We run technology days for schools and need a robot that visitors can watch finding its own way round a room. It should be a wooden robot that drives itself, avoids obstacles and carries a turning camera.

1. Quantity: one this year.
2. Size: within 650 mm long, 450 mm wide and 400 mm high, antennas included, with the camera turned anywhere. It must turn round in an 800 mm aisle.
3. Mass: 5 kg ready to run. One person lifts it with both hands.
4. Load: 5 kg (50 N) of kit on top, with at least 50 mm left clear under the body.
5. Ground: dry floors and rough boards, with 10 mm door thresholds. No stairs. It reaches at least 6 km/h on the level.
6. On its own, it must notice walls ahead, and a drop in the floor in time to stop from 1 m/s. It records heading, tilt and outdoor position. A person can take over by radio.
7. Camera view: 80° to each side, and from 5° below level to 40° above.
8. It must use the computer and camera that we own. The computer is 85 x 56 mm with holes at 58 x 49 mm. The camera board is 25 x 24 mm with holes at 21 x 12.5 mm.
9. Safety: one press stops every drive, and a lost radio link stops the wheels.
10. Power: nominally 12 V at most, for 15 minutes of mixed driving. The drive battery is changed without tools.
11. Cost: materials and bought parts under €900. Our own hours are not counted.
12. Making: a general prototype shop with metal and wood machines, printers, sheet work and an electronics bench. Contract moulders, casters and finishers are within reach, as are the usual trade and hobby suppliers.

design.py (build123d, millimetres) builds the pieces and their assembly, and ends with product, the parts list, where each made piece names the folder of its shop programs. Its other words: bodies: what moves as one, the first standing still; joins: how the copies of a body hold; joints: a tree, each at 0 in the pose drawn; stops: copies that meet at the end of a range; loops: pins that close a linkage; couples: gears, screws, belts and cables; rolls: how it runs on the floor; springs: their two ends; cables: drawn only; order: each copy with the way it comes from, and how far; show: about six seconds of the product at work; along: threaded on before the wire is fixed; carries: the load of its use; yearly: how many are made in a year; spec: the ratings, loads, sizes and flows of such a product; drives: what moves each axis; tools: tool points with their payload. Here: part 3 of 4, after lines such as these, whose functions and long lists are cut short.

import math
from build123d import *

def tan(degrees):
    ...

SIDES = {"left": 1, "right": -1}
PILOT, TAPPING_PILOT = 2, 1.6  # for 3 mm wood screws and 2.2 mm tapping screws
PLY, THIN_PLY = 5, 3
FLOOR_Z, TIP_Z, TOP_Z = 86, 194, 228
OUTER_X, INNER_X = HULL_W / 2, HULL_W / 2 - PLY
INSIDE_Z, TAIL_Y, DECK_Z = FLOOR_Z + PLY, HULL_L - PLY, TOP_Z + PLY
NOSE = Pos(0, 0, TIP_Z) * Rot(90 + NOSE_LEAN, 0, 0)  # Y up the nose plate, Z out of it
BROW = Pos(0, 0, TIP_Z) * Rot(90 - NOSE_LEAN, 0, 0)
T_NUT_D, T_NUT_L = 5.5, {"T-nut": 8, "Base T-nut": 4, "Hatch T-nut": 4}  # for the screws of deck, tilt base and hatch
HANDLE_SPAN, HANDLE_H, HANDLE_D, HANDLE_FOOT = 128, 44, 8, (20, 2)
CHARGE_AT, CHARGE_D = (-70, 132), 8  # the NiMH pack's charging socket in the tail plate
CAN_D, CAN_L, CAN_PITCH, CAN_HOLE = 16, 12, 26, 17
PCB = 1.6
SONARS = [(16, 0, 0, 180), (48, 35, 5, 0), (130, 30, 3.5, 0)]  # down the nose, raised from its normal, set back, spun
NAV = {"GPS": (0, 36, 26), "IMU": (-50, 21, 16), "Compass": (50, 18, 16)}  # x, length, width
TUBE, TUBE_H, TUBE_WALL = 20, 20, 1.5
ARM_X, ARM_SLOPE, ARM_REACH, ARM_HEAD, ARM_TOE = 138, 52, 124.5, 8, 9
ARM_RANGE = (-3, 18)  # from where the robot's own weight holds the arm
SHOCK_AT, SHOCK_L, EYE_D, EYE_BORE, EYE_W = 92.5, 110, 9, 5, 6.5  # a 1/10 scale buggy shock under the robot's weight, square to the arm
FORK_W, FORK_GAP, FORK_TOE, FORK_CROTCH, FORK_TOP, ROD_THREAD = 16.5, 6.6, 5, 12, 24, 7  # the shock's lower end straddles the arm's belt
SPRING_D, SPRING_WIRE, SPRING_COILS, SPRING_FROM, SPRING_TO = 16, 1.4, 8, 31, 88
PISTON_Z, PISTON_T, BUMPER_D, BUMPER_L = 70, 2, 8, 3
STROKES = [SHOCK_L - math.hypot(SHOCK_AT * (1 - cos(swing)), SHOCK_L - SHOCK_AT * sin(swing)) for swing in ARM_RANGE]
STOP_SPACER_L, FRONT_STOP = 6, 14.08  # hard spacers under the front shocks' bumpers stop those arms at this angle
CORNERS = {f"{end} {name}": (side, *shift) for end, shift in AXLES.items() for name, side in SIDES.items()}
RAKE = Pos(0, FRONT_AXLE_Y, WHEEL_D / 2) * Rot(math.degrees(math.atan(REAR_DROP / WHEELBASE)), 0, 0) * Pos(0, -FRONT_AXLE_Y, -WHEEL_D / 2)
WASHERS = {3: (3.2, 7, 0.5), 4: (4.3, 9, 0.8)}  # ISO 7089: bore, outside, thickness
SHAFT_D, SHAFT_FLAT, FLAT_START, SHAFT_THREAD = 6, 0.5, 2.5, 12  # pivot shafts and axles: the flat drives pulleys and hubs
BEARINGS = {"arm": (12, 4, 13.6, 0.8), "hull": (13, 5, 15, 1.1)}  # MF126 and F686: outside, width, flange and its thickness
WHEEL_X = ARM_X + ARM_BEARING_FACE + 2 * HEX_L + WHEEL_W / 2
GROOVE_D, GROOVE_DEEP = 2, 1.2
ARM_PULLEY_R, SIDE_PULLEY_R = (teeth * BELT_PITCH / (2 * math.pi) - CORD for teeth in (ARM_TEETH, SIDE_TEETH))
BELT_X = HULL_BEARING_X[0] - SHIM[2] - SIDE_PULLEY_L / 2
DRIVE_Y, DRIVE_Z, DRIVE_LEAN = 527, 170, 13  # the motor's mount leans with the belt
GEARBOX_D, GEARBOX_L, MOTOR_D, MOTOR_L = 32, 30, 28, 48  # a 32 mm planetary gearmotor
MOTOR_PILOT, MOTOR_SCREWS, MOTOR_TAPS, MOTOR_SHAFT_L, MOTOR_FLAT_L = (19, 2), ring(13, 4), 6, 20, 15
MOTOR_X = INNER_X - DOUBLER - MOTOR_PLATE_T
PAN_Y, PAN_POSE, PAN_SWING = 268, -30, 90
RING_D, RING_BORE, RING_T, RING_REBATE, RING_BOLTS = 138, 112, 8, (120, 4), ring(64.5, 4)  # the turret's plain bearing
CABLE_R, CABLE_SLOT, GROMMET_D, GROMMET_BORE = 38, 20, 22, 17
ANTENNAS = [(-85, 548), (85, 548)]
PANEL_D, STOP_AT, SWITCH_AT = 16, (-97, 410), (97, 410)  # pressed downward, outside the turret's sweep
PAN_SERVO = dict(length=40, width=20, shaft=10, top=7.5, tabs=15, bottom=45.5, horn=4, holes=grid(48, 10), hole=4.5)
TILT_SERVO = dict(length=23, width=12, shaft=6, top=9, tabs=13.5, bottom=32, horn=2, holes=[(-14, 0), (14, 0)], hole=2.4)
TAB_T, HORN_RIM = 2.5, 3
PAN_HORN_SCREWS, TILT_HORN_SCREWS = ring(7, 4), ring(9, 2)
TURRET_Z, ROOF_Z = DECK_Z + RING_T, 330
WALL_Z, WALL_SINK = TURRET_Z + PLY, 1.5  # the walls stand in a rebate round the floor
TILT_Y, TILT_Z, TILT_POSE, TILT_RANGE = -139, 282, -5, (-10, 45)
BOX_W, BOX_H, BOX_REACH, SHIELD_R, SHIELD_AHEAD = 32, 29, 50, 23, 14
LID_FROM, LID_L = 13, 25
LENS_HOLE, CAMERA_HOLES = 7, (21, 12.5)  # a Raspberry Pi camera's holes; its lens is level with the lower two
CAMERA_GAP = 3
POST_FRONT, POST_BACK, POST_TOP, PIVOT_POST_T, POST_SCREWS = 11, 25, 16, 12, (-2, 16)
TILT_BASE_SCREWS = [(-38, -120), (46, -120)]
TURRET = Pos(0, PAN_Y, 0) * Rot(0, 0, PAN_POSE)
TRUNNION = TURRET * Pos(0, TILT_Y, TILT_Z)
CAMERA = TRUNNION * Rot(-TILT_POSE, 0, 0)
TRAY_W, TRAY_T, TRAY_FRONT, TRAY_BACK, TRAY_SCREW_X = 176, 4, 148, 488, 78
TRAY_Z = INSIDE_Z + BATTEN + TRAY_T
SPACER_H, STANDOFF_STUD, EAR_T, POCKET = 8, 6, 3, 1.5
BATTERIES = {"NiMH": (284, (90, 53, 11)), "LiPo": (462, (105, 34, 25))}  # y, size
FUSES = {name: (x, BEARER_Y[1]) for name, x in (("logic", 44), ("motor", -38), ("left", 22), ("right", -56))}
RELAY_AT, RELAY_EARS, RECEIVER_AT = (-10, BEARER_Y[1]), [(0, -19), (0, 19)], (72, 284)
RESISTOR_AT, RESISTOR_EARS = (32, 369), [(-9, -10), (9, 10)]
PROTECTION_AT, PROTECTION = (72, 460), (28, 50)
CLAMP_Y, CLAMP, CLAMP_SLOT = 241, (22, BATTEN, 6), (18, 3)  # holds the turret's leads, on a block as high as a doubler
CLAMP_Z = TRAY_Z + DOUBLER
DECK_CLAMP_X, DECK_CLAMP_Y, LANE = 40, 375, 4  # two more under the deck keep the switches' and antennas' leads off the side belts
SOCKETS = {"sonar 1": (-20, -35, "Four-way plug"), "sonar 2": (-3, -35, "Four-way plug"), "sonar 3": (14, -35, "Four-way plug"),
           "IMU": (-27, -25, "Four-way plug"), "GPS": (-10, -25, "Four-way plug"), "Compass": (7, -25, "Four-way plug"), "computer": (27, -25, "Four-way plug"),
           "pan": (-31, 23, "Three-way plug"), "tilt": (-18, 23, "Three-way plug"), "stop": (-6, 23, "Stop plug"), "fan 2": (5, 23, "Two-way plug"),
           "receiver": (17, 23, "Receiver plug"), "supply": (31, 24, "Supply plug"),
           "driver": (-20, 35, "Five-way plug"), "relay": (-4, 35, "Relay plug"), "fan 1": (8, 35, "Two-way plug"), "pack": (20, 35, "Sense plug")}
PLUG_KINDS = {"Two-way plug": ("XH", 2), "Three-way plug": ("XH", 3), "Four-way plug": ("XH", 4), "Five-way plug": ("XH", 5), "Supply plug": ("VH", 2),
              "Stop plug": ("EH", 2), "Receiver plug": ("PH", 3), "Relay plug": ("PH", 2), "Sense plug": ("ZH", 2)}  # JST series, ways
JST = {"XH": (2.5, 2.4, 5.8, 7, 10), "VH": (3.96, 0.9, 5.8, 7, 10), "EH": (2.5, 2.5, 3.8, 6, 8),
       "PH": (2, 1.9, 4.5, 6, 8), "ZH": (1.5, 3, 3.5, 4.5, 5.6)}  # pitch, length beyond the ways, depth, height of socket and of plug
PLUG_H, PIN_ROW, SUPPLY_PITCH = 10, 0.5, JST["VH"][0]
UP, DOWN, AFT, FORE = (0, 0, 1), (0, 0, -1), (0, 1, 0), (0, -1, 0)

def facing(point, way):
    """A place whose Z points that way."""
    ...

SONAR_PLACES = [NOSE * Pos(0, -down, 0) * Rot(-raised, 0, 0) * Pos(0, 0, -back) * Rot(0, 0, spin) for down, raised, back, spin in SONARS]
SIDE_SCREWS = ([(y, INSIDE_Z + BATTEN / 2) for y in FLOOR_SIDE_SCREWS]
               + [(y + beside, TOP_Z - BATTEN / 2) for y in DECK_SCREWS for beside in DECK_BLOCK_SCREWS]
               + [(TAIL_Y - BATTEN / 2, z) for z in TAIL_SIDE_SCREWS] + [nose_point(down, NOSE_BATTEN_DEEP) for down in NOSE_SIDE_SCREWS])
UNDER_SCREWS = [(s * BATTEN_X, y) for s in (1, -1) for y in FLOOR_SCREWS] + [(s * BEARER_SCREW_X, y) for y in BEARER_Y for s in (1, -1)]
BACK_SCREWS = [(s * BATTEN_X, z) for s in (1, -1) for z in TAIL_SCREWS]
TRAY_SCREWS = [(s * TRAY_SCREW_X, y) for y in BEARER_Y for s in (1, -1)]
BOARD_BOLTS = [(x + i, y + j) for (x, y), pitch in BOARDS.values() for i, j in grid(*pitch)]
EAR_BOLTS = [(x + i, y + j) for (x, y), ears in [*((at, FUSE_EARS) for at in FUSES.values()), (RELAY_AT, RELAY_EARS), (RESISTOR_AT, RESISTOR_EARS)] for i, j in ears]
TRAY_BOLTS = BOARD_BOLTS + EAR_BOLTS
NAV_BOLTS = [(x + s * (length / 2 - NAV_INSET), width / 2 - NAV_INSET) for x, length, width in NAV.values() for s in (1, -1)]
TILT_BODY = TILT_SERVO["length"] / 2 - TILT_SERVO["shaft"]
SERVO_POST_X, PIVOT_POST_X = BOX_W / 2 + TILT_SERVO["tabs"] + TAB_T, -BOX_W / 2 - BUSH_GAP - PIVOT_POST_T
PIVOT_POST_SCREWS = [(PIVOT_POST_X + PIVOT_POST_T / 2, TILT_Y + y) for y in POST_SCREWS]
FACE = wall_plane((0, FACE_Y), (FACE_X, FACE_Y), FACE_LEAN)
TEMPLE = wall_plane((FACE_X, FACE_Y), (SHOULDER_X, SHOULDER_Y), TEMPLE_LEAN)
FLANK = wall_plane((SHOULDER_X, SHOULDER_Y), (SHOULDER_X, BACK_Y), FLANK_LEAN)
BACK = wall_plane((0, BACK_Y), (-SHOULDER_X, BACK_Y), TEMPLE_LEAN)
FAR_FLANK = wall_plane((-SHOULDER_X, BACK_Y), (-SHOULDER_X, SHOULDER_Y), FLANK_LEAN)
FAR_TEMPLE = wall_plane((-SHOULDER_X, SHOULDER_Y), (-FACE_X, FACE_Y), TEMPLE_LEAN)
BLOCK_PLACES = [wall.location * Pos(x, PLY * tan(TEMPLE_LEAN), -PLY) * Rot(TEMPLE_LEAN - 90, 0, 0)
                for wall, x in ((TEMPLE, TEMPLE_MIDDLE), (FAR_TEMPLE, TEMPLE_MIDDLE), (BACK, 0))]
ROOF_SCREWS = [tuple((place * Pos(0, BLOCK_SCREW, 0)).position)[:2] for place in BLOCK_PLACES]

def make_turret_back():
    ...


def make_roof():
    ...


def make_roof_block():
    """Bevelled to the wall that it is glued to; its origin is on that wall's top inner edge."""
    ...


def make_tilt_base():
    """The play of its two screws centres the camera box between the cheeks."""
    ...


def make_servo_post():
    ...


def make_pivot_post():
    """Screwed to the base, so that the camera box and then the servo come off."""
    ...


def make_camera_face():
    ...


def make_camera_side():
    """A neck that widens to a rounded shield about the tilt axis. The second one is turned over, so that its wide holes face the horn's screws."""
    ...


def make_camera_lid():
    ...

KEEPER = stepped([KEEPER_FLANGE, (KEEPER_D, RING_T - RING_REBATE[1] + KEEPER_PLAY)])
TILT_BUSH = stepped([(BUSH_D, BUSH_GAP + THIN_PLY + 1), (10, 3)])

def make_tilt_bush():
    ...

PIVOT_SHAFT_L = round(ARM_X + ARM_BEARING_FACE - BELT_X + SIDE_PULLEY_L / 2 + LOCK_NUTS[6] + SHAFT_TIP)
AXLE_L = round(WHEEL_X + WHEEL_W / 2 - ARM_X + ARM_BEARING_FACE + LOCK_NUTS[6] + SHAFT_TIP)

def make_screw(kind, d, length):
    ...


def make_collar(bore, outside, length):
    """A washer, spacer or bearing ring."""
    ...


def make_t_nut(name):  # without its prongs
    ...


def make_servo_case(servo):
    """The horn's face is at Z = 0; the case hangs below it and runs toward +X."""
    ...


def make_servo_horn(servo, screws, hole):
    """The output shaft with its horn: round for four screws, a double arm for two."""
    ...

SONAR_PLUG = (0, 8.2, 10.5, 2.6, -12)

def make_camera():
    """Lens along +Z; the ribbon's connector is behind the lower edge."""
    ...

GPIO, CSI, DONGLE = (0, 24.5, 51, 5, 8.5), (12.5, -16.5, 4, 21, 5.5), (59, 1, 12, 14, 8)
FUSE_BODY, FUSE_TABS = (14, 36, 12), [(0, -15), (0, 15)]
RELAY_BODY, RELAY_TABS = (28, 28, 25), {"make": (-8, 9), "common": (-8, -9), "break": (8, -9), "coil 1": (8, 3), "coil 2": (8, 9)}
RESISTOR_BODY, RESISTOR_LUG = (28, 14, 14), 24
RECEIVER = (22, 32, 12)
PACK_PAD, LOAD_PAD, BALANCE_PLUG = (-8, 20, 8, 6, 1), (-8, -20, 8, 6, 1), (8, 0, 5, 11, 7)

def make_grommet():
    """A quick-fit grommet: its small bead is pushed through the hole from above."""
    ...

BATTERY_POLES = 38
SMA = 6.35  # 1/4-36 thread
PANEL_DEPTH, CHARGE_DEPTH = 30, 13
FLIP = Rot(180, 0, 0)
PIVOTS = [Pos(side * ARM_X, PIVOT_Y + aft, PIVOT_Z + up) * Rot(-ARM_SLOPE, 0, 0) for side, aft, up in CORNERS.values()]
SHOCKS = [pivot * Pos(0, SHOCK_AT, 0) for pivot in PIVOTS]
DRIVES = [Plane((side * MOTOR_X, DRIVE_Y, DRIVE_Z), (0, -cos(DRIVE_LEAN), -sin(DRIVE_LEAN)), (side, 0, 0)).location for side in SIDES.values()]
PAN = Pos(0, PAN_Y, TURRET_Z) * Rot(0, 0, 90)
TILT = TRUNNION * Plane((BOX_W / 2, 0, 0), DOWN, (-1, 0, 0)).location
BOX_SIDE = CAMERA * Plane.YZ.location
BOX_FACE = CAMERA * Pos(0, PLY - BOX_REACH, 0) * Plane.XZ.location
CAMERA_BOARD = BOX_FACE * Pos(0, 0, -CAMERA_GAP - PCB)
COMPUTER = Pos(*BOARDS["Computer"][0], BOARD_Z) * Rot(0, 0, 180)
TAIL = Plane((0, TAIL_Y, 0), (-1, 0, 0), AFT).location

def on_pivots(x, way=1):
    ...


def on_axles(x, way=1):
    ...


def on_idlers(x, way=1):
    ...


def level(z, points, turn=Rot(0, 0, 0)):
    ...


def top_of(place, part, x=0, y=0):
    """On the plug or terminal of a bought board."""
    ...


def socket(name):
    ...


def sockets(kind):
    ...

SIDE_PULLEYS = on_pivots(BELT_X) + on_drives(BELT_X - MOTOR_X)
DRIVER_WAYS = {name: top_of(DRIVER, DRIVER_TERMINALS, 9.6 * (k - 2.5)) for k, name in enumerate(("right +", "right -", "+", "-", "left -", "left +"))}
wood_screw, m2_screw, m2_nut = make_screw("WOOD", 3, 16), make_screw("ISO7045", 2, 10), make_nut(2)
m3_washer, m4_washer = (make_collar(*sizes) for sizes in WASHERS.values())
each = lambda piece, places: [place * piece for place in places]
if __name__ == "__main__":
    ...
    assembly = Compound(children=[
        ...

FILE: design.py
        TURRET * BACK.location * make_turret_back(),  # Turret back-1
        *each(make_roof_block(), [TURRET * place for place in BLOCK_PLACES]),  # Roof block
        TURRET * Pos(0, 0, ROOF_Z) * make_roof(),  # Roof-1
        *each(wood_screw, [TURRET * place for place in level(ROOF_Z, ROOF_SCREWS)]),  # Roof screw
        TURRET * Pos(0, -CABLE_R, TURRET_Z) * make_grommet(),  # Grommet-1
        *each(make_t_nut("Base T-nut"), [TURRET * place for place in level(TURRET_Z, TILT_BASE_SCREWS)]),  # Base T-nut
        TURRET * Pos(0, 0, WALL_Z) * make_tilt_base(),  # Tilt base-1
        *each(m4_washer, [TURRET * place for place in level(WALL_Z + PLY, TILT_BASE_SCREWS)]),  # Base washer
        *each(make_screw("ISO7380", 4, 12), [TURRET * place for place in level(WALL_Z + PLY + WASHERS[4][2], TILT_BASE_SCREWS)]),  # Base screw
        TRUNNION * Plane.YZ.offset(SERVO_POST_X).location * make_servo_post(),  # Servo post-1
        TRUNNION * Plane.YZ.offset(PIVOT_POST_X).location * make_pivot_post(),  # Pivot post-1
        *each(wood_screw, [TURRET * place for place in level(WALL_Z, PIVOT_POST_SCREWS, FLIP)]),  # Post screw
        TILT * make_servo_case(TILT_SERVO),  # Tilt servo-1
        *each(make_screw("ISO7045", 2, 8), [TILT * Pos(TILT_BODY + x, y, -TILT_SERVO["tabs"]) for x, y in TILT_SERVO["holes"]]),  # Tilt servo screw
        *each(m2_nut, [TILT * Pos(TILT_BODY + x, y, -TILT_SERVO["tabs"] - TAB_T - PLY) for x, y in TILT_SERVO["holes"]]),  # Tilt servo nut
        TRUNNION * facing((PIVOT_POST_X + PIVOT_POST_T, 0, 0), (1, 0, 0)) * make_tilt_bush(),  # Tilt bush-1
        TRUNNION * facing((PIVOT_POST_X, 0, 0), (-1, 0, 0)) * make_screw("ISO7045", 3, 20),  # Tilt bush screw-1
        # Camera box
        BOX_FACE * make_camera_face(),  # Camera face-1
        *each(make_camera_side(), [BOX_SIDE * turn * Pos(0, 0, BOX_W / 2 - THIN_PLY) for turn in (Rot(0, 0, 0), FLIP)]),  # Camera side
        CAMERA * Pos(0, LID_FROM + LID_L / 2 - BOX_REACH, BOX_H / 2) * make_camera_lid(),  # Camera lid-1
        BOX_SIDE * Pos(0, 0, BOX_W / 2) * FLIP * Rot(0, 0, 90) * make_servo_horn(TILT_SERVO, TILT_HORN_SCREWS, TAPPING_PILOT),  # Tilt horn-1
        *each(make_screw("TAPPING", 2.2, 6.5), [BOX_SIDE * place for place in level(BOX_W / 2 - THIN_PLY, TILT_HORN_SCREWS, FLIP)]),  # Tilt horn screw
        CAMERA_BOARD * make_camera(),  # Camera-1
        *each(make_collar(2.3, 4, CAMERA_GAP), [CAMERA_BOARD * Pos(s * CAMERA_HOLES[0] / 2, 0, PCB) for s in (1, -1)]),  # Camera spacer
        *each(make_screw("TAPPING", 2.2, 9.5), [CAMERA_BOARD * Pos(s * CAMERA_HOLES[0] / 2, 0, 0) * FLIP for s in (1, -1)]),  # Camera screw
    ])
    assembly.move(RAKE)


# ================================================================ Product
def spot(point):
    """A point of the hull, where it stands on the ground."""
    return [round(v, 3) for v in (RAKE * Pos(tuple(point))).position]


def way(direction):
    return [round(v, 5) for v in (RAKE * Pos(tuple(Vector(direction).normalized()))).position - RAKE.position]


def axis_of(place, local=UP):
    return (place * Pos(local)).position - place.position


def copies(piece, count=1, group=0):
    """The names of a piece's copies, or of one group of so many."""
    return [f"{piece}-{group * count + k + 1}" for k in range(count)]


def numbered(k, *pieces):
    return [f"{piece}-{k + 1}" for piece in pieces]


def bosses(k):
    """The front and the rear pivot boss of one side."""
    return copies("Pivot boss", len(CORNERS))[k::2]


def stop_spacer(k):
    """Only the two front shocks have one."""
    return numbered(k, "Stop spacer") if k < len(SIDES) else []


def made(material, finish, *pieces):
    return {piece: {"folder": piece.lower().replace(" ", "_"), "material": material, "finish": finish} for piece in pieces}


def standard(name, *pieces, **more):
    return {piece: {"bought": name, **more} for piece in pieces}


def unit(name, material, finish, grams, **more):
    return {"bought": name, "material": material, "finish": finish, "grams": grams, **more}


def thread(d, pitch, start, end, points=((0, 0),), male=False):
    return [{"male": male, "d": d, "pitch": pitch, "from": [x, y, start], "to": [x, y, end]} for x, y in points]


def cross_thread(d, pitch, heights, inner, outer):
    return [{"male": False, "d": d, "pitch": pitch, "from": [outer, 0, z], "to": [inner, 0, z]} for z in heights]


WOOD = "teak"
STEEL, ALUMINIUM = "steel", "aluminium"
SONAR = "ultrasonic module HC-SR04 5 V 15 mA"
MOTOR = "closed planetary gearmotor 32 mm, 27 to 1, steel gears, shaft on two ball bearings, brushed motor 390, 11.1 V 850 rpm, 7 A 60 W"
PAN_UNIT, TILT_UNIT = "standard servo 5 V 0.9 Nm, with round horn and rubber mounts", "micro servo 5 V 0.2 Nm, with double-arm horn"
SHOCK = "oil shock absorber 115 mm for model cars, with bumper and spring 1.6 N/mm, free length 63"
SKATE_WHEEL = "inline skate wheel 70 x 24"
ARM_BEARING, HULL_BEARING = "flanged ball bearing MF126-2RS, 6 x 12 x 4", "flanged ball bearing F686-2RS, 6 x 13 x 5"
IDLER = "smooth belt idler 20 x 11 on two ball bearings, bore 6"

pieces = {
    **made("plywood", WOOD, "Floor", "Left side", "Right side", "Nose plate", "Brow", "Tail plate", "Deck", "Hatch", "Load rim", "Tray",
           "Sensor rail", "Sensor carrier", "Shelf", "Pivot doubler", "Turret floor", "Left cheek", "Right cheek", "Left temple", "Right temple",
           "Left flank", "Right flank", "Turret back", "Roof", "Tilt base", "Servo post", "Pivot post", "Camera face", "Camera side", "Camera lid"),
    **made("spruce", "spruce", "Floor batten", "Deck block", "Tail batten", "Nose batten", "Motor rail", "Shock doubler", "Bearer", "Clamp block", "Roof block"),
    **made("acetal (POM)", "white plastic", "Slide ring"),
    **made("aluminium 6063-T6", ALUMINIUM, "Arm"),
    **made("aluminium 6061-T6", ALUMINIUM, "Shock post", "Stop spacer", "Bearing spacer", "Pivot boss", "Keeper", "Motor plate", "Wheel hub"),
    **made("aluminium 7075-T6", "black anodised aluminium", "Arm pulley", "Shock fork"),
    **made("brass C360", "brass", "Tilt bush"),
    **made("stainless steel 420", "stainless steel", "Pivot shaft", "Axle"),
    **made("stainless steel 303", "stainless steel", "Hex spacer"),
    **made("FR4", "green plastic", "Interface board"),
    **standard("WOOD 3x16", "Side screw", "Floor screw", "Tail screw", "Shelf screw", "Tray screw", "Roof screw", "Post screw"),
    **standard("WOOD 3x12", "Carrier screw"),
    **standard("TAPPING 2.2x9.5", "Camera screw"),
    **standard("ISO7045 M2x10", "Sonar screw", "Module screw"),
    **standard("ISO7045 M2x8", "Tilt servo screw"),
    **standard("TAPPING 2.2x6.5", "Tilt horn screw"),
    **standard("ISO7045 M2.5x8", "Board screw"),
    **standard("ISO7045 M2.5x10", "Ear screw"),
    **standard("ISO7045 M3x8", "Pan horn screw"),
    **standard("ISO7045 M3x12", "Ring screw"),
    **standard("ISO7045 M3x20", "Tilt bush screw"),
    **standard("ISO7045 M3x25", "Fan screw"),
    **standard("ISO7380 M3x8", "Motor screw"),
    **standard("ISO4762 M3x10", "Pin screw", finish="blackened steel"),
    **standard("ISO4762 M3x50", "Shock bolt", finish="zinc steel"),
    **standard("ISO10642 M3x12", "Keeper screw"),
    **standard("ISO10642 M4x20", "Deck screw"),
    **standard("ISO7380 M3x16", "Pan servo screw"),
    **standard("ISO7380 M4x12", "Base screw"),
    **standard("ISO7380 M4x14", "Handle screw"),
    **standard("ISO7380 M4x45", "Mount bolt", finish="zinc steel"),
    **standard("ISO7380 M6x45", "Idler bolt", finish="zinc steel"),
    **standard("ISO4026 M3x5", "Pulley set screw"),
    **standard("ISO4032 M2", "Sonar nut", "Module nut", "Tilt servo nut"),
    **standard("ISO4032 M2.5", "Tray nut"),
    **standard("ISO10511 M3", "Shock lock nut", "Fan nut", "Pan servo nut"),
    **standard("ISO10511 M4", "Mount lock nut"),
    **standard("ISO7040 M6", "Axle lock nut", "Pivot lock nut", "Idler lock nut"),
    **standard("ISO7089 M3", "Shock washer", "Pin washer"),
    **standard("ISO7089 M4", "Base washer"),
    **standard("JACK 5.5x2.1", "Charging socket"),
    **{name: unit(f"drive-in T-nut M4 x {length}", STEEL, "zinc steel", 1 + length / 10, threads=thread(4, 0.7, -1, length)) for name, length in T_NUT_L.items()},
    "Idler washer": unit("wide washer 6.4 x 18 x 1.6", STEEL, "zinc steel", 2.8),
    **{name: unit("wide washer 4.3 x 20 x 1.25", STEEL, "zinc steel", 2.9) for name in ("Handle washer", "Mount washer")},
    "Pulley shim": unit("shim washer 6 x 8 x 1", STEEL, STEEL, 0.17),
    "Arm inner ring": unit(ARM_BEARING, STEEL, STEEL, 0.6),
    "Arm outer ring": unit(ARM_BEARING, STEEL, STEEL, 1.3),
    "Hull inner ring": unit(HULL_BEARING, STEEL, STEEL, 0.9),
    "Hull outer ring": unit(HULL_BEARING, STEEL, STEEL, 2.1),
    "Side pulley": unit("toothed pulley 3GT, 20 teeth, 3 mm pitch, flanged, for a belt of 9, bore 6", ALUMINIUM, ALUMINIUM, 7,
                        threads=cross_thread(3, 0.5, [0], SHAFT_D / 2, SIDE_PULLEY_R - GROOVE_DEEP)),
    "Side belt": unit("toothed belt 1002-3GT-9, 3 mm pitch, glass cord", "rubber CR", "black rubber", 23),

    "Arm belt": unit("toothed belt 291-3GT-6, 3 mm pitch, glass cord", "rubber CR", "black rubber", 4.4),
    "Idler sleeve": unit(IDLER, STEEL, STEEL, 4),
    "Idler": unit(IDLER, ALUMINIUM, ALUMINIUM, 9),
    "Hatch screw": unit("knurled thumb screw DIN 653 M4x10", STEEL, "zinc steel", 6, threads=thread(4, 0.7, 0, -10, male=True)),
    "Shock wide washer": unit("wide washer 3.2 x 9 x 0.8", STEEL, "zinc steel", 0.35),
    "Shock pin": unit("slotted sleeve nut M3, barrel 5 x 20", STEEL, "blackened steel", 2.6, threads=thread(3, 0.5, -TUBE, -1)),
    "Standoff": unit("nylon standoff M2.5 x 8, male and female", "PA6", "white plastic", 0.2,
                     threads=thread(2.5, 0.45, 0, -STANDOFF_STUD, male=True) + thread(2.5, 0.45, SPACER_H, 1)),
    "Grommet": unit("quick-fit grommet for a 22 hole in 5 mm", "rubber", "black rubber", 1.8),
    "Cable clamp": unit("self-adhesive flat-cable clamp, 18 wide", "PA6", "grey plastic", 1.2),
    "Camera spacer": unit("nylon spacer 4 x 2.3 x 3", "PA6", "white plastic", 0.05),
    "Wheel core": unit(SKATE_WHEEL, "PA6", "black plastic", 38),
    "Tyre": unit(SKATE_WHEEL, "TPU", "#4a4e3c clear", 34),
    "Shock body": unit(SHOCK, ALUMINIUM, "#2a2a2e paint", 14),
    "Shock rod": unit(SHOCK, STEEL, "blackened steel", 5, threads=thread(3, 0.5, FORK_TOP, FORK_TOP - ROD_THREAD, male=True)),
    "Shock spring": unit(SHOCK, "spring steel", "chrome", 4.5),
    "Spring cup": unit(SHOCK, "PA6", "black plastic", 1),
    "Shock bumper": unit(SHOCK, "rubber", "black rubber", 0.15),
    "Gearmotor": unit(MOTOR, STEEL, "zinc steel", 208, threads=thread(3, 0.5, 0, -MOTOR_TAPS, MOTOR_SCREWS)),
    "Gearmotor shaft": unit(MOTOR, STEEL, STEEL, 7),
    "Pan servo": unit(PAN_UNIT, "ABS", "black plastic", 50),
    "Pan horn": unit(PAN_UNIT, ALUMINIUM, ALUMINIUM, 5, threads=thread(3, 0.5, 0, -PAN_SERVO["horn"], PAN_HORN_SCREWS)),
    "Servo mount": unit(PAN_UNIT, "rubber", "black rubber", 0.3),
    "Tilt servo": unit(TILT_UNIT, "ABS", "#23409a plastic", 12),
    "Tilt horn": unit(TILT_UNIT, "PA6", "white plastic", 1.5),
    "Sonar board": unit(SONAR, "FR4", "#1d4f91 plastic", 4.5),
    "Sonar can": unit(SONAR, ALUMINIUM, ALUMINIUM, 1.8, inside="#1c1e20 paint"),
    "Sonar mesh": unit(SONAR, STEEL, "#2b2f30 paint", 0.2),
    "GPS": unit("satellite receiver module NEO-6M with patch antenna, 5 V 50 mA", "FR4", "#1d4f91 plastic", 16),
    "IMU": unit("accelerometer and gyroscope module MPU-6050, 5 V 4 mA", "FR4", "#1d4f91 plastic", 2.5),
    "Compass": unit("compass module HMC5883L, 5 V 1 mA", "FR4", "#1d4f91 plastic", 2),
    "Camera": unit("Raspberry Pi camera module, 3.3 V 250 mA", "FR4", "#16301e plastic", 3),
    "Computer": unit("Raspberry Pi with Wi-Fi stick, 5 V 5 W", "FR4", "green plastic", 48),
    "Motor driver": unit("dual H-bridge motor driver 5 to 25 V, 2 x 10 A, limited to 15 A", "FR4", "#8c1c2b plastic", 55),
    "Converter": unit("step-down converter module 12 V to 5 V 5 A, with cut-off under 10.5 V", "FR4", "#1d4f91 plastic", 28),
    "Receiver": unit("radio receiver 2.4 GHz, 5 V 30 mA", "ABS", "black plastic", 9),
    "Relay": unit("flanged changeover power relay 40 A with push-on tabs, 5 V coil", "PBT-GF30", "black plastic", 30),
    "Fuse holder": unit("blade fuse holder 30 A", "PA6", "black plastic", 9),
    "Logic fuse": unit("blade fuse 5 A", "PA6", "#c8914a plastic", 1.5),
    "Motor fuse": unit("blade fuse 30 A", "PA6", "#2f9e44 plastic", 1.5),
    "Motor breaker": unit("self-resetting thermal circuit breaker 7.5 A for a blade fuse holder", "PA6", "#6b4423 plastic", 5),
    "Brake resistor": unit("wire-wound resistor 0.47 ohm 25 W in an aluminium case", ALUMINIUM, "brass", 13),
    "Sense resistor": unit("resistor 22k 0.5 W in shrink sleeve", "PVC", "black plastic", 0.3),
    "NiMH pack": unit("nickel-metal hydride pack 12 V 0.8 Ah, ten AAA cells", "PVC", "dark grey plastic", 145),
    "LiPo pack": unit("lithium-polymer pack 11.1 V 2200 mAh 25C", "PVC", "#2458b8 plastic", 185),
    "Pack protection": unit("protection board for 3 lithium cells, 40 A, with thermistor", "FR4", "green plastic", 8),
    "NiMH strap": unit("hook-and-loop battery strap 20 x 200", "fabric", "black plastic", 4),
    "Load strap": unit("hook-and-loop strap 20 wide in two halves of 300, each with an eyelet", "fabric", "black plastic", 10),
    "LiPo strap": unit("hook-and-loop battery strap 20 x 180", "fabric", "black plastic", 4),
    "Two-way plug": unit("JST XH socket and plug, 2 ways, 3 A", "PA6", "white plastic", 0.4),
    "Three-way plug": unit("JST XH socket and plug, 3 ways, 3 A", "PA6", "white plastic", 0.5),
    "Four-way plug": unit("JST XH socket and plug, 4 ways, 3 A", "PA6", "white plastic", 0.6),
    "Five-way plug": unit("JST XH socket and plug, 5 ways, 3 A", "PA6", "white plastic", 0.7),
    "Supply plug": unit("JST VH socket and plug, 2 ways, 10 A", "PA6", "white plastic", 1.2),
    "Stop plug": unit("JST EH socket and plug, 2 ways, 3 A", "PA6", "white plastic", 0.3),
    "Receiver plug": unit("JST PH socket and plug, 3 ways, 2 A", "PA6", "white plastic", 0.3),
    "Relay plug": unit("JST PH socket and plug, 2 ways, 2 A", "PA6", "white plastic", 0.25),
    "Sense plug": unit("JST ZH socket and plug, 2 ways, 1 A", "PA6", "white plastic", 0.15),
    "Stop button": unit("latching emergency stop button 16 mm, 1 NC, 3 A", "PA6", "#c0281e plastic", 18, threads=thread(PANEL_D, 1, 0, -14, male=True)),
    "Main switch": unit("latching push switch 16 mm, 24 V 5 A", "PA6", "black plastic", 10, threads=thread(PANEL_D, 1, 0, -14, male=True)),
    "Panel nut": unit("panel nut M16x1", "brass", "nickel", 2, threads=thread(PANEL_D, 1, 0, 3)),
    "Socket nut": unit("panel nut M8x1", "brass", "nickel", 0.9, threads=thread(CHARGE_D, 1, 0, 2)),
    "Fan": unit("fan 60 x 15, 5 V 0.8 W", "PBT-GF30", "black plastic", 26),
    "Handle": unit("bow handle 128 x 48 with round feet, M4", ALUMINIUM, ALUMINIUM, 28,
                   threads=thread(4, 0.7, 0, 10, [(0, -HANDLE_SPAN / 2), (0, HANDLE_SPAN / 2)])),
    "Antenna socket": unit("SMA bulkhead socket", "brass", "brass", 3, threads=thread(SMA, 0.706, PLY + 8, 0, male=True)),
    "Antenna nut": unit("SMA nut 1/4-36", "brass", "brass", 0.4, threads=thread(SMA, 0.706, 0, 2)),
    "Antenna": unit("whip antenna 2.4 GHz, SMA", "TPE", "black plastic", 8, threads=thread(SMA, 0.706, 0, 6)),
}
pieces["Tilt bush"]["threads"] = thread(3, 0.5, 0, TILT_BUSH[-1][1])
pieces["Keeper"]["threads"] = thread(3, 0.5, KEEPER[-1][1], 0)
pieces["Slide ring"]["threads"] = thread(3, 0.5, 0, RING_T, RING_BOLTS)
pieces["Shock fork"]["threads"] = thread(3, 0.5, FORK_TOP, FORK_CROTCH)
for shaft, length in (("Pivot shaft", PIVOT_SHAFT_L), ("Axle", AXLE_L)):
    pieces[shaft]["threads"] = thread(6, 1, SHAFT_THREAD - length, -length, male=True)

TURRET_WALLS = ["Left cheek-1", "Left temple-1", "Left flank-1", "Turret back-1", "Right flank-1", "Right temple-1", "Right cheek-1"]
PLUGS = [plug for kind in PLUG_KINDS for plug in copies(kind, len(sockets(kind)))]
BACKINGS = ("Tail batten", "Floor batten", "Nose batten", "Pivot doubler", "Shock doubler")
SHOCK_PARTS = ("Shock rod", "Shock bumper", "Shock body", "Shock spring")
FUSE_LINKS = ["Logic fuse-1", "Motor fuse-1", *copies("Motor breaker", 2)]
X_AXIS = [1, 0, 0]

bodies = {
    "hull": ["Floor-1"],
    "turret": ["Turret floor-1", "Pan horn-1", *copies("Pan horn screw", 4), *TURRET_WALLS, *copies("Roof block", 3), "Roof-1", *copies("Roof screw", 3),
               "Servo post-1", "Pivot post-1", "Tilt servo-1", *copies("Tilt servo screw", 2), *copies("Tilt servo nut", 2), "Tilt bush-1", "Tilt bush screw-1",
               "Tilt base-1", *copies("Base T-nut", 2), *copies("Base washer", 2), *copies("Base screw", 2), *copies("Post screw", 2), "Grommet-1",
               *copies("Keeper", 4), *copies("Keeper screw", 4)],
    "camera": ["Camera face-1", *copies("Camera side", 2), "Camera lid-1", "Tilt horn-1", *copies("Tilt horn screw", 2),
               "Camera-1", *copies("Camera spacer", 2), *copies("Camera screw", 2)],
}
joints = [
    {"name": "pan", "type": "hinge", "on": "hull", "moves": "turret", "at": spot(PAN.position), "axis": way(UP),
     "range": [-PAN_SWING - PAN_POSE, PAN_SWING - PAN_POSE]},
    {"name": "tilt", "type": "hinge", "on": "turret", "moves": "camera", "at": spot(TRUNNION.position), "axis": way(axis_of(TILT)),
     "range": [angle - TILT_POSE for angle in TILT_RANGE]},
]
drives = [
    {"joint": "pan", "by": ["Pan servo-1", "Pan horn-1"], "rated": 0.3, "peak": 0.9, "speed": 300},
    {"joint": "tilt", "by": ["Tilt servo-1", "Tilt horn-1"], "rated": 0.07, "peak": 0.2, "speed": 500},
]
joins = [
    ["Nose plate-1", "Brow-1", "glue"], ["Tail plate-1", "Floor-1", "glue"], ["Nose plate-1", "Floor-1", "glue"],
    *[[piece, "Floor-1", "glue"] for piece in copies("Bearer", 2)], *[[piece, "Nose plate-1", "glue"] for piece in copies("Sensor rail", 2)],
    ["Clamp block-1", "Tray-1", "glue"], ["Load rim-1", "Hatch-1", "glue"],
    *[[plug, "Interface board-1", "solder"] for plug in PLUGS],  # only the socket is soldered, and its plug pulls out
    ["Receiver-1", "Tray-1", "glue"], ["Pack protection-1", "Tray-1", "glue"], ["Cable clamp-1", "Clamp block-1", "glue"],  # by foam tape
    *[[clamp, "Deck-1", "glue"] for clamp in copies("Cable clamp", 3)[1:]],  # with epoxy
    *[[*pair, "press"] for pair in zip(FUSE_LINKS, copies("Fuse holder", len(FUSES)))],  # blades in spring contacts
    ["Sense resistor-1", "Motor driver-1", "solder"], ["Sense resistor-2", "Converter-1", "solder"],
    *[[strap, piece, "tie"] for strap, battery in (("NiMH strap-1", "NiMH pack-1"), ("LiPo strap-1", "LiPo pack-1"))
      for piece in (battery, "Tray-1")],  # each strap closes on itself by hook and loop
    *[[wall, "Turret floor-1", "glue"] for wall in TURRET_WALLS], ["Servo post-1", "Tilt base-1", "glue"],
    *[[nut, panel, "press"] for kind, panel in (("Base T-nut", "Turret floor-1"), ("Hatch T-nut", "Deck-1"))
      for nut in copies(kind, 2)],  # driven in, and held by their prongs
    *[[a, b, "glue"] for a, b in zip(TURRET_WALLS, TURRET_WALLS[1:])],
    *[[a, b, "glue"] for a, b in zip(copies("Roof block", 3), ("Left temple-1", "Right temple-1", "Turret back-1"))],
    *[[a, b, "glue"] for a in copies("Camera side", 2) for b in ("Camera face-1", "Camera lid-1")],
]
loops, springs, stops, couples = [], [], [], []

for k, (name, side) in enumerate(SIDES.items()):
    plate = f"{name.title()} side-1"
    joins += [[plate, piece, "glue"] for piece in ("Floor-1", "Nose plate-1", "Brow-1", "Tail plate-1",
                                                   *numbered(k, *BACKINGS), *copies("Deck block", 3, k), *copies("Motor rail", 2, k))]
    joins += [[boss, piece, "glue"] for boss, backing in zip(bosses(k), numbered(k, "Nose batten", "Pivot doubler")) for piece in (plate, backing)]  # with epoxy
    joins += [[*numbered(k, "Nose batten"), "Nose plate-1", "glue"], [*numbered(k, "Floor batten"), "Floor-1", "glue"],
              [*numbered(k, "Tail batten"), "Tail plate-1", "glue"]]
    joins += [[*pair, "press"] for pair in zip(copies("T-nut", 3, k), copies("Deck block", 3, k))]  # driven in, and held by their prongs
    motor_pulley = len(CORNERS) + k
    bodies[f"{name} motor pulley"] = [*numbered(k, "Gearmotor shaft"), *numbered(motor_pulley, "Side pulley", "Pulley set screw")]
    bodies[f"{name} idler"] = numbered(k, "Idler")
    joints += [{"name": f"{name} motor", "type": "hinge", "on": "hull", "moves": f"{name} motor pulley", "at": spot(DRIVES[k].position), "axis": X_AXIS},
               {"name": f"{name} idler", "type": "hinge", "on": "hull", "moves": f"{name} idler", "at": spot(on_idlers(BELT_X)[k].position), "axis": X_AXIS}]
    # 26 mNm at 7 A and 65 mNm at the driver's 15 A, through 27 to 1 at 85%, shared by the side's two wheels; unloaded, 850 rpm is 11 km/h.
    drives.append({"joint": f"rear {name} wheel", "by": numbered(k, "Gearmotor", "Gearmotor shaft"), "rated": 0.6, "peak": 1.5, "speed": 5100})
    front, rear, driving = copies("Side pulley", len(SIDE_PULLEYS))[k::len(SIDES)]
    couples += [{"follows": follower, "drive": f"rear {name} shaft", "between": [wheel, rear], "belt": f"Side belt-{k + 1}", **more}
                for follower, wheel, more in ((f"{name} motor", driving, {}), (f"front {name} shaft", front, {}), (f"{name} idler", f"Idler-{k + 1}", {"crossed": True}))]

for k, name in enumerate(CORNERS):
    shock, (rod, bumper, cylinder, spring) = SHOCKS[k], numbered(k, *SHOCK_PARTS)
    on_shock = lambda z: spot((shock * Pos(0, 0, z)).position)
    swings, strokes = list(ARM_RANGE), list(STROKES)
    if stop_spacer(k):
        swings[1], strokes[1] = FRONT_STOP, STROKES[1] - STOP_SPACER_L
    (upper, lower), (spacer, *stack), inner_rings = copies("Arm pulley", 2, k), copies("Hex spacer", 3, k), copies("Arm inner ring", 4, k)
    bodies[f"{name} shaft"] = [*numbered(k, "Pivot shaft", "Bearing spacer", "Pulley shim", "Side pulley", "Pulley set screw", "Pivot lock nut"),
                               *copies("Hull inner ring", 2, k), spacer, upper, *inner_rings[:2]]
    bodies[f"{name} arm"] = [*numbered(k, "Arm", "Arm belt", "Shock pin", "Pin washer", "Pin screw"), *copies("Arm outer ring", 4, k)]
    bodies[f"{name} wheel"] = [*numbered(k, "Axle", "Axle lock nut", "Wheel core", "Tyre"), *copies("Wheel hub", 2, k), *stack, lower, *inner_rings[2:]]
    bodies[f"{name} shock"], bodies[f"{name} rod"] = [cylinder, spring], [rod, bumper, *stop_spacer(k), *numbered(k, "Spring cup", "Shock fork")]
    joints += [
        {"name": f"{name} shaft", "type": "hinge", "on": "hull", "moves": f"{name} shaft", "at": spot(on_pivots(OUTER_X)[k].position), "axis": X_AXIS},
        {"name": f"{name} arm", "type": "hinge", "on": "hull", "moves": f"{name} arm", "at": spot(PIVOTS[k].position), "axis": X_AXIS, "range": swings,
         "lifted": True,  # a wheel drops below its place as drawn only when the robot is lifted, or over a dip
         "holds_by": "load"},
        {"name": f"{name} wheel", "type": "hinge", "on": f"{name} arm", "moves": f"{name} wheel", "at": spot(on_axles(WHEEL_X)[k].position), "axis": X_AXIS},
        {"name": f"{name} shock eye", "type": "hinge", "on": "hull", "moves": f"{name} shock", "at": on_shock(SHOCK_L), "axis": X_AXIS},
        {"name": f"{name} stroke", "type": "slide", "on": f"{name} shock", "moves": f"{name} rod", "at": on_shock(PISTON_Z), "axis": way(axis_of(shock)), "range": strokes},
    ]
    loops.append({"between": [f"{name} rod", f"{name} arm"], "at": on_shock(0), "axis": X_AXIS})
    springs.append({"copy": spring, "from": [f"{name} rod", on_shock(SPRING_FROM)], "to": [f"{name} shock", on_shock(SPRING_TO)]})
    stops += [{"joint": f"{name} arm", "at": angle, "between": [piece, cylinder]} for angle, piece in zip(swings, (rod, bumper))]
    turn = 1 if name.startswith("front") else -1  # a side's turns are counted at its rear wheel
    (follower, leader), pulleys = (f"{name} wheel", f"{name} shaft")[::turn], [lower, upper][::turn]
    couples.append({"follows": follower, "drive": leader, "between": pulleys, "belt": f"Arm belt-{k + 1}"})
    joins += [[hub, f"Wheel core-{k + 1}", "press"] for hub in copies("Wheel hub", 2, k)]
    joins += [[piece, f"Spring cup-{k + 1}", "glue"] for piece in stop_spacer(k)]  # with epoxy
    joins += [[outer_ring, f"{seat}-{k + 1}", "glue"] for kind, count, seat in (("Arm", 4, "Arm"), ("Hull", 2, "Pivot boss"))
              for outer_ring in copies(f"{kind} outer ring", count, k)]  # with retaining compound, which sets once the shaft's nut is tight


# ---------------------------------------------------------------- Order of assembly
def put(names, direction=None, travel=30):
    names = [names] if isinstance(names, str) else list(names)
    return {"put": names, **({"from": way(direction), "travel": travel} if direction is not None else {})}


def put_along(names, *moves):
    """Several straight moves, from the place outward."""
    return {**put(names), "path": [[round(v * Vector(move).length, 3) for v in way(move)] for move in moves]}


def group(name, *steps):
    return {"group": name, "steps": list(steps)}


def boss_steps(k, out):
    inside, outside = zip(copies("Hull inner ring", 2, k), copies("Hull outer ring", 2, k))
    return [put(inside, -out), put(f"Bearing spacer-{k + 1}", out), put(outside, out)]


def wall_steps(k, name, side):
    out = Vector(side, 0, 0)
    return [group(f"{name} wall", put(f"{name.title()} side-1"), put(bosses(k), out), *[put(piece, -out) for piece in numbered(k, *BACKINGS)],
                  *[step for corner in (k, k + len(SIDES)) for step in boss_steps(corner, out)], put(copies("Motor rail", 2, k), -out),
                  put(copies("Deck block", 3, k), -out), put(copies("Side screw", len(SIDE_SCREWS), k), out), put(copies("T-nut", 3, k), DOWN, 12),
                  put(f"Handle-{k + 1}", out), put(copies("Handle washer", 2, k), -out), put(copies("Handle screw", 2, k), -out)),
            put(f"@{name} wall", UP)]


def sonar_steps(k):
    ahead = axis_of(SONAR_PLACES[k])
    return [group(f"sonar {k + 1}", put(f"Sensor carrier-{k + 1}"), put([f"Sonar board-{k + 1}", *copies("Sonar can", 2, k), *copies("Sonar mesh", 2, k)], ahead),
                  put(copies("Sonar screw", 2, k), ahead), put(copies("Sonar nut", 2, k), -ahead, 10)),
            put_along(f"@sonar {k + 1}", ahead * -40, (0, 0, 180)) if k else put(f"@sonar {k + 1}", -ahead, 120), put(copies("Carrier screw", 2, k), -ahead, 15)]


def drive_steps(k, name, side):
    out, ahead = Vector(side, 0, 0), axis_of(DRIVES[k], (1, 0, 0))
    one = lambda piece: f"{piece}-{k + 1}"
    pulley, set_screw = numbered(len(CORNERS) + k, "Side pulley", "Pulley set screw")
    return [
        group(f"{name} motor", put(one("Motor plate")), put(numbered(k, "Gearmotor", "Gearmotor shaft"), -out),
              put(copies("Motor screw", 4, k), out), put(pulley, out), put(set_screw, ahead, 12)),
        put_along(f"@{name} motor", out * -3, ahead * 40, (0, 0, 110)),
        put(copies("Mount washer", 2, k), out), put(copies("Mount bolt", 2, k), out, 50),
        put_along(copies("Mount lock nut", 2, k), out * -10, ahead * 40, (0, 0, 110)),
        {"put": [one("Side belt")], "in_place": "wound"},
        # The idler is pushed up in its slot until the belt is taut, and its bolt is tightened from outside
        put(one("Idler washer"), out), put(one("Idler bolt"), out, 50),
        *[put_along(names, out * -travel, (0, 0, 100))
          for names, travel in ((f"Idler washer-{k + 3}", 26), (numbered(k, "Idler sleeve", "Idler"), 24), (one("Idler lock nut"), 12))],
    ]


def corner_steps(k, name):
    out, along = Vector(CORNERS[name][0], 0, 0), axis_of(PIVOTS[k], AFT)
    one = lambda piece: f"{piece}-{k + 1}"
    bearings = zip(zip(copies("Arm inner ring", 4, k), copies("Arm outer ring", 4, k)), [(end, way) for end in (-1, 1) for way in (-1, 1)])
    (near, far), (spacer, *stack) = copies("Wheel hub", 2, k), copies("Hex spacer", 3, k)
    return [
        group(f"{name} skate wheel", put(numbered(k, "Wheel core", "Tyre")), put(near, -out), put(far, out)),
        group(f"{name} arm belt", put(copies("Arm pulley", 2, k)), {"put": [one("Arm belt")], "in_place": "wound"}),
        group(f"{name} shock", put(numbered(k, *SHOCK_PARTS)),
              *[put(piece, -axis_of(SHOCKS[k])) for piece in (*stop_spacer(k), one("Spring cup"), one("Shock fork"))]),
        group(f"{name} leg", put(one("Arm")), *[put_along(rings, out * (-BEARINGS["arm"][1] * way), along * (25 * end)) for rings, (end, way) in bearings],
              put(f"@{name} arm belt", -along, ARM_REACH + 20),
              put(f"@{name} shock", axis_of(SHOCKS[k])), put(one("Shock pin"), out), put(one("Pin washer"), -out), put(one("Pin screw"), -out),
              put(one("Axle"), -out, 70), *[put(piece, out, 50) for piece in stack], put(f"@{name} skate wheel", out, 45), put(one("Axle lock nut"), out),
              put(one("Pivot shaft"), out, 80), put(spacer, -out, 55), put(one("Shock post"), -out), put(one("Shock washer"), out), put(one("Shock bolt"), out, 55)),
        put(f"@{name} leg", out, 55),
        *[put_along(one(f"Shock {piece}"), out * -10, (0, 0, 130)) for piece in ("wide washer", "lock nut")],
        put_along(one("Pulley shim"), out * -24, (0, 20, 130)), put_along(one("Side pulley"), out * -23, (0, 20, 130)),
        put_along(one("Pivot lock nut"), out * -12, (0, 20, 130)), put(one("Pulley set screw"), UP, 15),
    ]


ACROSS, LOOK = axis_of(TURRET, (1, 0, 0)), axis_of(BOX_FACE)
order = [
    put("Floor-1"), put(copies("Bearer", 2), UP),
    *[step for k, (name, side) in enumerate(SIDES.items()) for step in wall_steps(k, name, side)],
    put(copies("Floor screw", len(UNDER_SCREWS)), DOWN),
    put("Tail plate-1", AFT), put(copies("Tail screw", len(BACK_SCREWS)), AFT),
    group("nose", put("Nose plate-1"), put(copies("Sensor rail", 2), -axis_of(NOSE))), put("@nose", axis_of(NOSE), 60),
    put("Brow-1", axis_of(BROW)),
    *[step for k in range(len(SONARS)) for step in sonar_steps(k)],
    group("navigation", put("Shelf-1"), put([f"{name}-1" for name in NAV], UP), put(copies("Module screw", len(NAV_BOLTS)), UP), put(copies("Module nut", len(NAV_BOLTS)), DOWN)),
    put("@navigation", UP, 100), put(copies("Shelf screw", 2), UP),
    group("interface", put("Interface board-1"), put(PLUGS, UP)),
    group("equipment", put("Tray-1"), put(copies("Standoff", len(BOARD_BOLTS)), UP), put(["Relay-1", "Brake resistor-1", *copies("Fuse holder", len(FUSES))], UP),
          put(copies("Ear screw", len(EAR_BOLTS)), UP), put(copies("Tray nut", len(TRAY_BOLTS)), DOWN),
          put(["Clamp block-1", "Receiver-1", "Pack protection-1"], UP), put("Cable clamp-1", UP),
          put("@interface", UP), put(["Computer-1", "Motor driver-1", "Converter-1"], UP), put(copies("Board screw", len(BOARD_BOLTS)), UP), put(copies("Sense resistor", 2), UP),
          put(FUSE_LINKS, UP), put(["NiMH pack-1", "LiPo pack-1"], UP), {"put": ["NiMH strap-1", "LiPo strap-1"], "in_place": "tied"}),
    put("@equipment", UP, 140), put(copies("Tray screw", len(TRAY_SCREWS)), UP),
    *[step for k, name in enumerate(CORNERS) for step in corner_steps(k, name)],
    put("Charging socket-1", AFT), put("Socket nut-1", FORE, 20),
    *[step for k, (name, side) in enumerate(SIDES.items()) for step in drive_steps(k, name, side)],
    group("turret shell", put("Turret floor-1"), put(copies("Base T-nut", 2), DOWN, 12), put("Grommet-1", UP, 12),
          put(["Left cheek-1", "Right cheek-1"], axis_of(TURRET * FACE.location)),
          *[put(f"{wall}-1", axis_of(TURRET * plane.location))
            for wall, plane in (("Turret back", BACK), ("Left temple", TEMPLE), ("Right temple", FAR_TEMPLE), ("Left flank", FLANK), ("Right flank", FAR_FLANK))],
          *[put_along(block, axis_of(TURRET * place, AFT) * 15, (0, 0, 40)) for block, place in zip(copies("Roof block", 3), BLOCK_PLACES)],
          put("Slide ring-1", DOWN), put(copies("Keeper", 4), DOWN), put(copies("Keeper screw", 4), UP, 100)),
    group("camera face", put("Camera face-1"), put(copies("Camera spacer", 2), -LOOK), put("Camera-1", -LOOK), put(copies("Camera screw", 2), -LOOK)),
    group("camera box", put("Camera side-1"), put("@camera face", LOOK), put("Camera lid-1", UP), put("Camera side-2", -ACROSS),
          put_along("Tilt bush-1", ACROSS * 8, (0, 0, -40))),
    group("tilt drive", put("Servo post-1"), put(["Tilt servo-1", "Tilt horn-1"], -ACROSS), put(copies("Tilt servo screw", 2), -ACROSS),
          put(copies("Tilt servo nut", 2), ACROSS)),
    group("tilt unit", put("Tilt base-1"), put("@tilt drive", UP), put("@camera box", -ACROSS), put(copies("Tilt horn screw", 2), -ACROSS, 40),
          put("Pivot post-1", UP, 70), put(copies("Post screw", 2), DOWN), put("Tilt bush screw-1", -ACROSS)),
    group("top", put("Deck-1"), put(copies("Hatch T-nut", 2), DOWN, 12), put(copies("Cable clamp", 3)[1:], DOWN),
          put(["Pan servo-1", "Pan horn-1", *copies("Servo mount", 4)], DOWN), put(copies("Pan servo screw", 4), DOWN), put(copies("Pan servo nut", 4), UP),
          put(copies("Fan", 2), DOWN), put(copies("Fan screw", 8), UP), put(copies("Fan nut", 8), DOWN),
          put(["Stop button-1", "Main switch-1"], UP, 40), put(copies("Panel nut", 2), DOWN),
          put(copies("Antenna socket", 2), DOWN), put(copies("Antenna nut", 2), UP), put(copies("Antenna", 2), UP),
          put("@turret shell", UP), put(copies("Pan horn screw", 4), UP, 100), put(copies("Ring screw", 4), DOWN),
          put_along("@tilt unit", (0, 0, 3.4), axis_of(TURRET, AFT) * 125, (0, 0, 100)), put(copies("Base washer", 2), UP), put(copies("Base screw", 2), UP),
          put("Roof-1", UP), put(copies("Roof screw", 3), UP)),
    # With its turret on, the deck is held 150 above the hull while its leads are clamped and plugged in; their loops allow that
    put("@top", UP, 150), put(copies("Deck screw", 6), UP),
    group("hatch", put("Hatch-1"), put("Load rim-1", UP)),
    put("@hatch", UP), put("Load strap-1", UP), put(copies("Hatch screw", 2), UP),
]


# ---------------------------------------------------------------- Wiring
def lead(d, colour, corners, owners=()):
    """A cable along straight runs with rounded corners; owners: the bodies that hold its first corners, if not the hull."""
    corners = [Vector(corner) for corner in corners]
    owners = [*owners, *["hull"] * len(corners)]
    runs = [b - a for a, b in zip(corners, corners[1:])]
    through = [[owners[0], spot(corners[0]), way(runs[0])]]
    for k, (before, after) in enumerate(zip(runs, runs[1:]), 1):
        room = min(before.length * (0.9 if k == 1 else 0.48), after.length * (0.9 if k == len(runs) - 1 else 0.48))
        reach = min(max(5 * d, 8) * tan(before.get_angle(after) / 2) + 1, room)
        through += [[owners[k], spot(corners[k] + run.normalized() * step), way(run)] for run, step in ((before, -reach), (after, reach))]
    return {"d": d, "finish": f"{colour} rubber", "through": through + [[owners[len(runs)], spot(corners[-1]), way(runs[-1])]]}


def cores(colours, corners, owners=(), across=(1, 0, 0), d=1.1):
    """A lead of several cores, side by side."""
    colours = colours.split()
    shifts = [Vector(across) * (d + 0.1) * (k - (len(colours) - 1) / 2) for k in range(len(colours))]
    return [lead(d, colour, [Vector(corner) + shift for corner in corners], owners) for colour, shift in zip(colours, shifts)]


def rise(point, z):
    return [point, (point.X, point.Y, z)]


def over(start, end, z, *between):
    """Up from one terminal, along at the height z, and down to the other."""
    return [*rise(start, z), *[(x, y, z) for x, y in between], *rise(end, z)[::-1]]


def plug(name, across=0):
    series, _ = PLUG_KINDS[SOCKETS[name][2]]
    return socket(name) + (across, 0, JST[series][-1])


def pole(battery, side):
    y, (_, _, height) = BATTERIES[battery]
    return Vector(side * BATTERY_POLES, y, TRAY_Z - POCKET + height + 5)


def tag(switch, side):
    """A tag of a switch in the deck."""
    return Vector(switch[0] + 4 * side, switch[1], DECK_Z - PANEL_DEPTH)


def motor_lead(name, colour, start, lane):
    """Round the battery's hatch and into the side of the motor's end cap, in the inner (-1) or outer (1) lane."""
    side = SIDES[name]
    end = Vector(side * (MOTOR_X - GEARBOX_L - MOTOR_L + 6 - 2 * lane), DRIVE_Y - MOTOR_D / 2, DRIVE_Z)
    x, y = side * (69 + 5 * lane), TRAY_BACK + 6 + 2 * lane
    return lead(2.4, colour, [*rise(start, end.Z), *[(*corner, end.Z) for corner in ((x, start.Y + 20), (x, y), (end.X, y))], end])


def to_deck(start, z, loop, x):
    """From its start in a service loop at the height z, then up and aft through a clamp under the deck, in the lane at x."""
    front, back, high = DECK_CLAMP_Y - 30, DECK_CLAMP_Y + 20, TOP_Z - CLAMP[2] / 2
    return [*start, *[(*corner, z) for corner in loop], (x, front, z), (x, front, high), (x, back, high)]


def switch_lead(d, colour, start, z, loop, end):
    """Its loop hangs well inboard of the side belt; from the clamp to the switch's tag it is too short to reach the belt."""
    x = math.copysign(DECK_CLAMP_X + LANE * (abs(end.X) > SWITCH_AT[0]), end.X)
    return lead(d, colour, [*to_deck(rise(start, z), z, loop, x), *rise(end, end.Z - 14)[::-1]])


def coax(foot, start, z, loop):
    """From the clamp's inner lane it runs aft under the deck, between hatch and switch."""
    side, high = math.copysign(1, foot.X), foot.Z - 9
    return lead(1.8, "black", [*to_deck(start, z, loop, side * (DECK_CLAMP_X - LANE)), (side * 75, STOP_AT[1], high), *rise(foot, high)[::-1]])


def sonar_lead(k, z, *between):
    start = top_of(SONAR_PLACES[k] * Pos(0, 0, -CAN_L - PCB), SONAR_PLUG)
    return cores(FOUR_CORES, [start, start - axis_of(SONAR_PLACES[k]) * 14, *between, *rise(plug(f"sonar {k + 1}"), z)[::-1]])


def in_turret(*points):
    return [(TURRET * Pos(point)).position for point in points]


def down_through_deck(beside, z, end):
    """Through the grommet and the deck's slot, in a free S to the pan axis, which keeps its length as the turret turns; then a service loop, and through the clamp."""
    low, high, far = CLAMP_Z + CLAMP[2] / 2 + beside, CLAMP_Z + 18 - beside, PAN_Y + SERVICE_LOOP - beside
    return [*in_turret((0, -CABLE_R - beside, z), (0, -CABLE_R - beside, TOP_Z - 22 - beside)), (0, PAN_Y - beside, high + 18), (0, PAN_Y - beside, high),
            (0, far, high), (0, far, low), (0, CLAMP_Y - 18, low), *rise(end, low)[::-1]]


FOUR_CORES, SERVO_CORES = "red yellow green black", "red orange brown"
SERVICE_LOOP = 75
GUARD = Pos(*PROTECTION_AT, TRAY_Z)
fuse_front, fuse_rear = ({name: Vector(x + i, y + j, TRAY_Z + FUSE_BODY[2] + PLUG_H) for name, (x, y) in FUSES.items()} for i, j in FUSE_TABS)
relay_tabs = {name: Vector(RELAY_AT[0] + i, RELAY_AT[1] + j, TRAY_Z + RELAY_BODY[2] + PLUG_H) for name, (i, j) in RELAY_TABS.items()}
resistor_lugs = [Vector(RESISTOR_AT[0] + s * RESISTOR_LUG, RESISTOR_AT[1], TRAY_Z + RESISTOR_BODY[2] / 2 + 1.5) for s in (-1, 1)]
charge_tags = [(TAIL * Pos(CHARGE_AT[0], CHARGE_AT[1] + 1.5 * s, PLY - CHARGE_DEPTH)).position for s in (1, -1)]
receiver_top = Vector(*RECEIVER_AT, TRAY_Z + RECEIVER[2])
dongle_side = top_of(COMPUTER, DONGLE, -1, -DONGLE[3] / 2) - (0, 0, DONGLE[4] / 2)
antenna_feet = [Vector(x, y, TOP_Z - 8) for x, y in ANTENNAS]
tilt_lead = (TILT * Pos(12, -TILT_SERVO["width"] / 2, 4 - TILT_SERVO["bottom"])).position
ribbon = (CAMERA_BOARD * Pos(0, -7, -2.5)).position

# Motor rail, 11.1 V, 14 A running and 30 A peak, in 2.5 mm2: LiPo pack, 30 A fuse, the relay's make contact, dual H-bridge (15 A limit a side),
#   and back through the protection board, which watches each cell. Two 1.5 mm2 leads go to each motor, one through a 7.5 A thermal breaker,
#   which opens in a stall. The pack is unplugged and lifted out through the hatch to be charged; the fuses are reached there too.
# Braking: the driver shorts the motors. When the relay drops, its break contact puts 0.47 ohm across the driver's supply, and the motors
#   brake into it through the bridge's diodes (15 A from full speed). There are no holding brakes or encoders.
# Stop circuit, 5 V, 2.2 A, in 0.35 mm2: the stop button (normally closed) feeds both servos and the relay's coil, so it cuts all four drives.
#   The microcontroller also drops the relay, by the board's transistor, when the radio is lost or a battery runs low.
# Logic rail, 12 V, 2 A, in 0.75 mm2: NiMH pack, 5 A fuse, main switch, converter, which shuts off under 10.5 V.
#   The battery is charged in place by the socket in the tail, which lies between fuse and switch.
# 5 V rail, 4 A peak, in 0.75 mm2: converter to the interface board. From its sockets: computer (1.2 A, with the serial link), pan and
#   tilt servos (2 A behind the stop button and a resettable fuse), two fans (0.3 A), three ultrasonic modules, each with a trigger line
#   of its own, compass, IMU, GPS and radio receiver.
# The driver's five-way lead carries PWM and direction for each side, and joins the grounds. Each battery's voltage comes to the board
#   through 22k at its tap, so that a chafed sense lead draws under 1 mA.
# The camera hangs on the computer's ribbon, 16 wide, which is drawn by its thickness; a coaxial lead runs to each antenna
cables = [
    lead(3, "red", over(pole("LiPo", -1), fuse_rear["motor"], 152)),
    lead(3, "red", over(fuse_front["motor"], relay_tabs["make"], 162)),
    lead(3, "red", over(relay_tabs["common"], DRIVER_WAYS["+"] + (0, 1.5, 0), 168)),
    lead(3, "black", over(pole("LiPo", 1), top_of(GUARD, PACK_PAD), 152)),
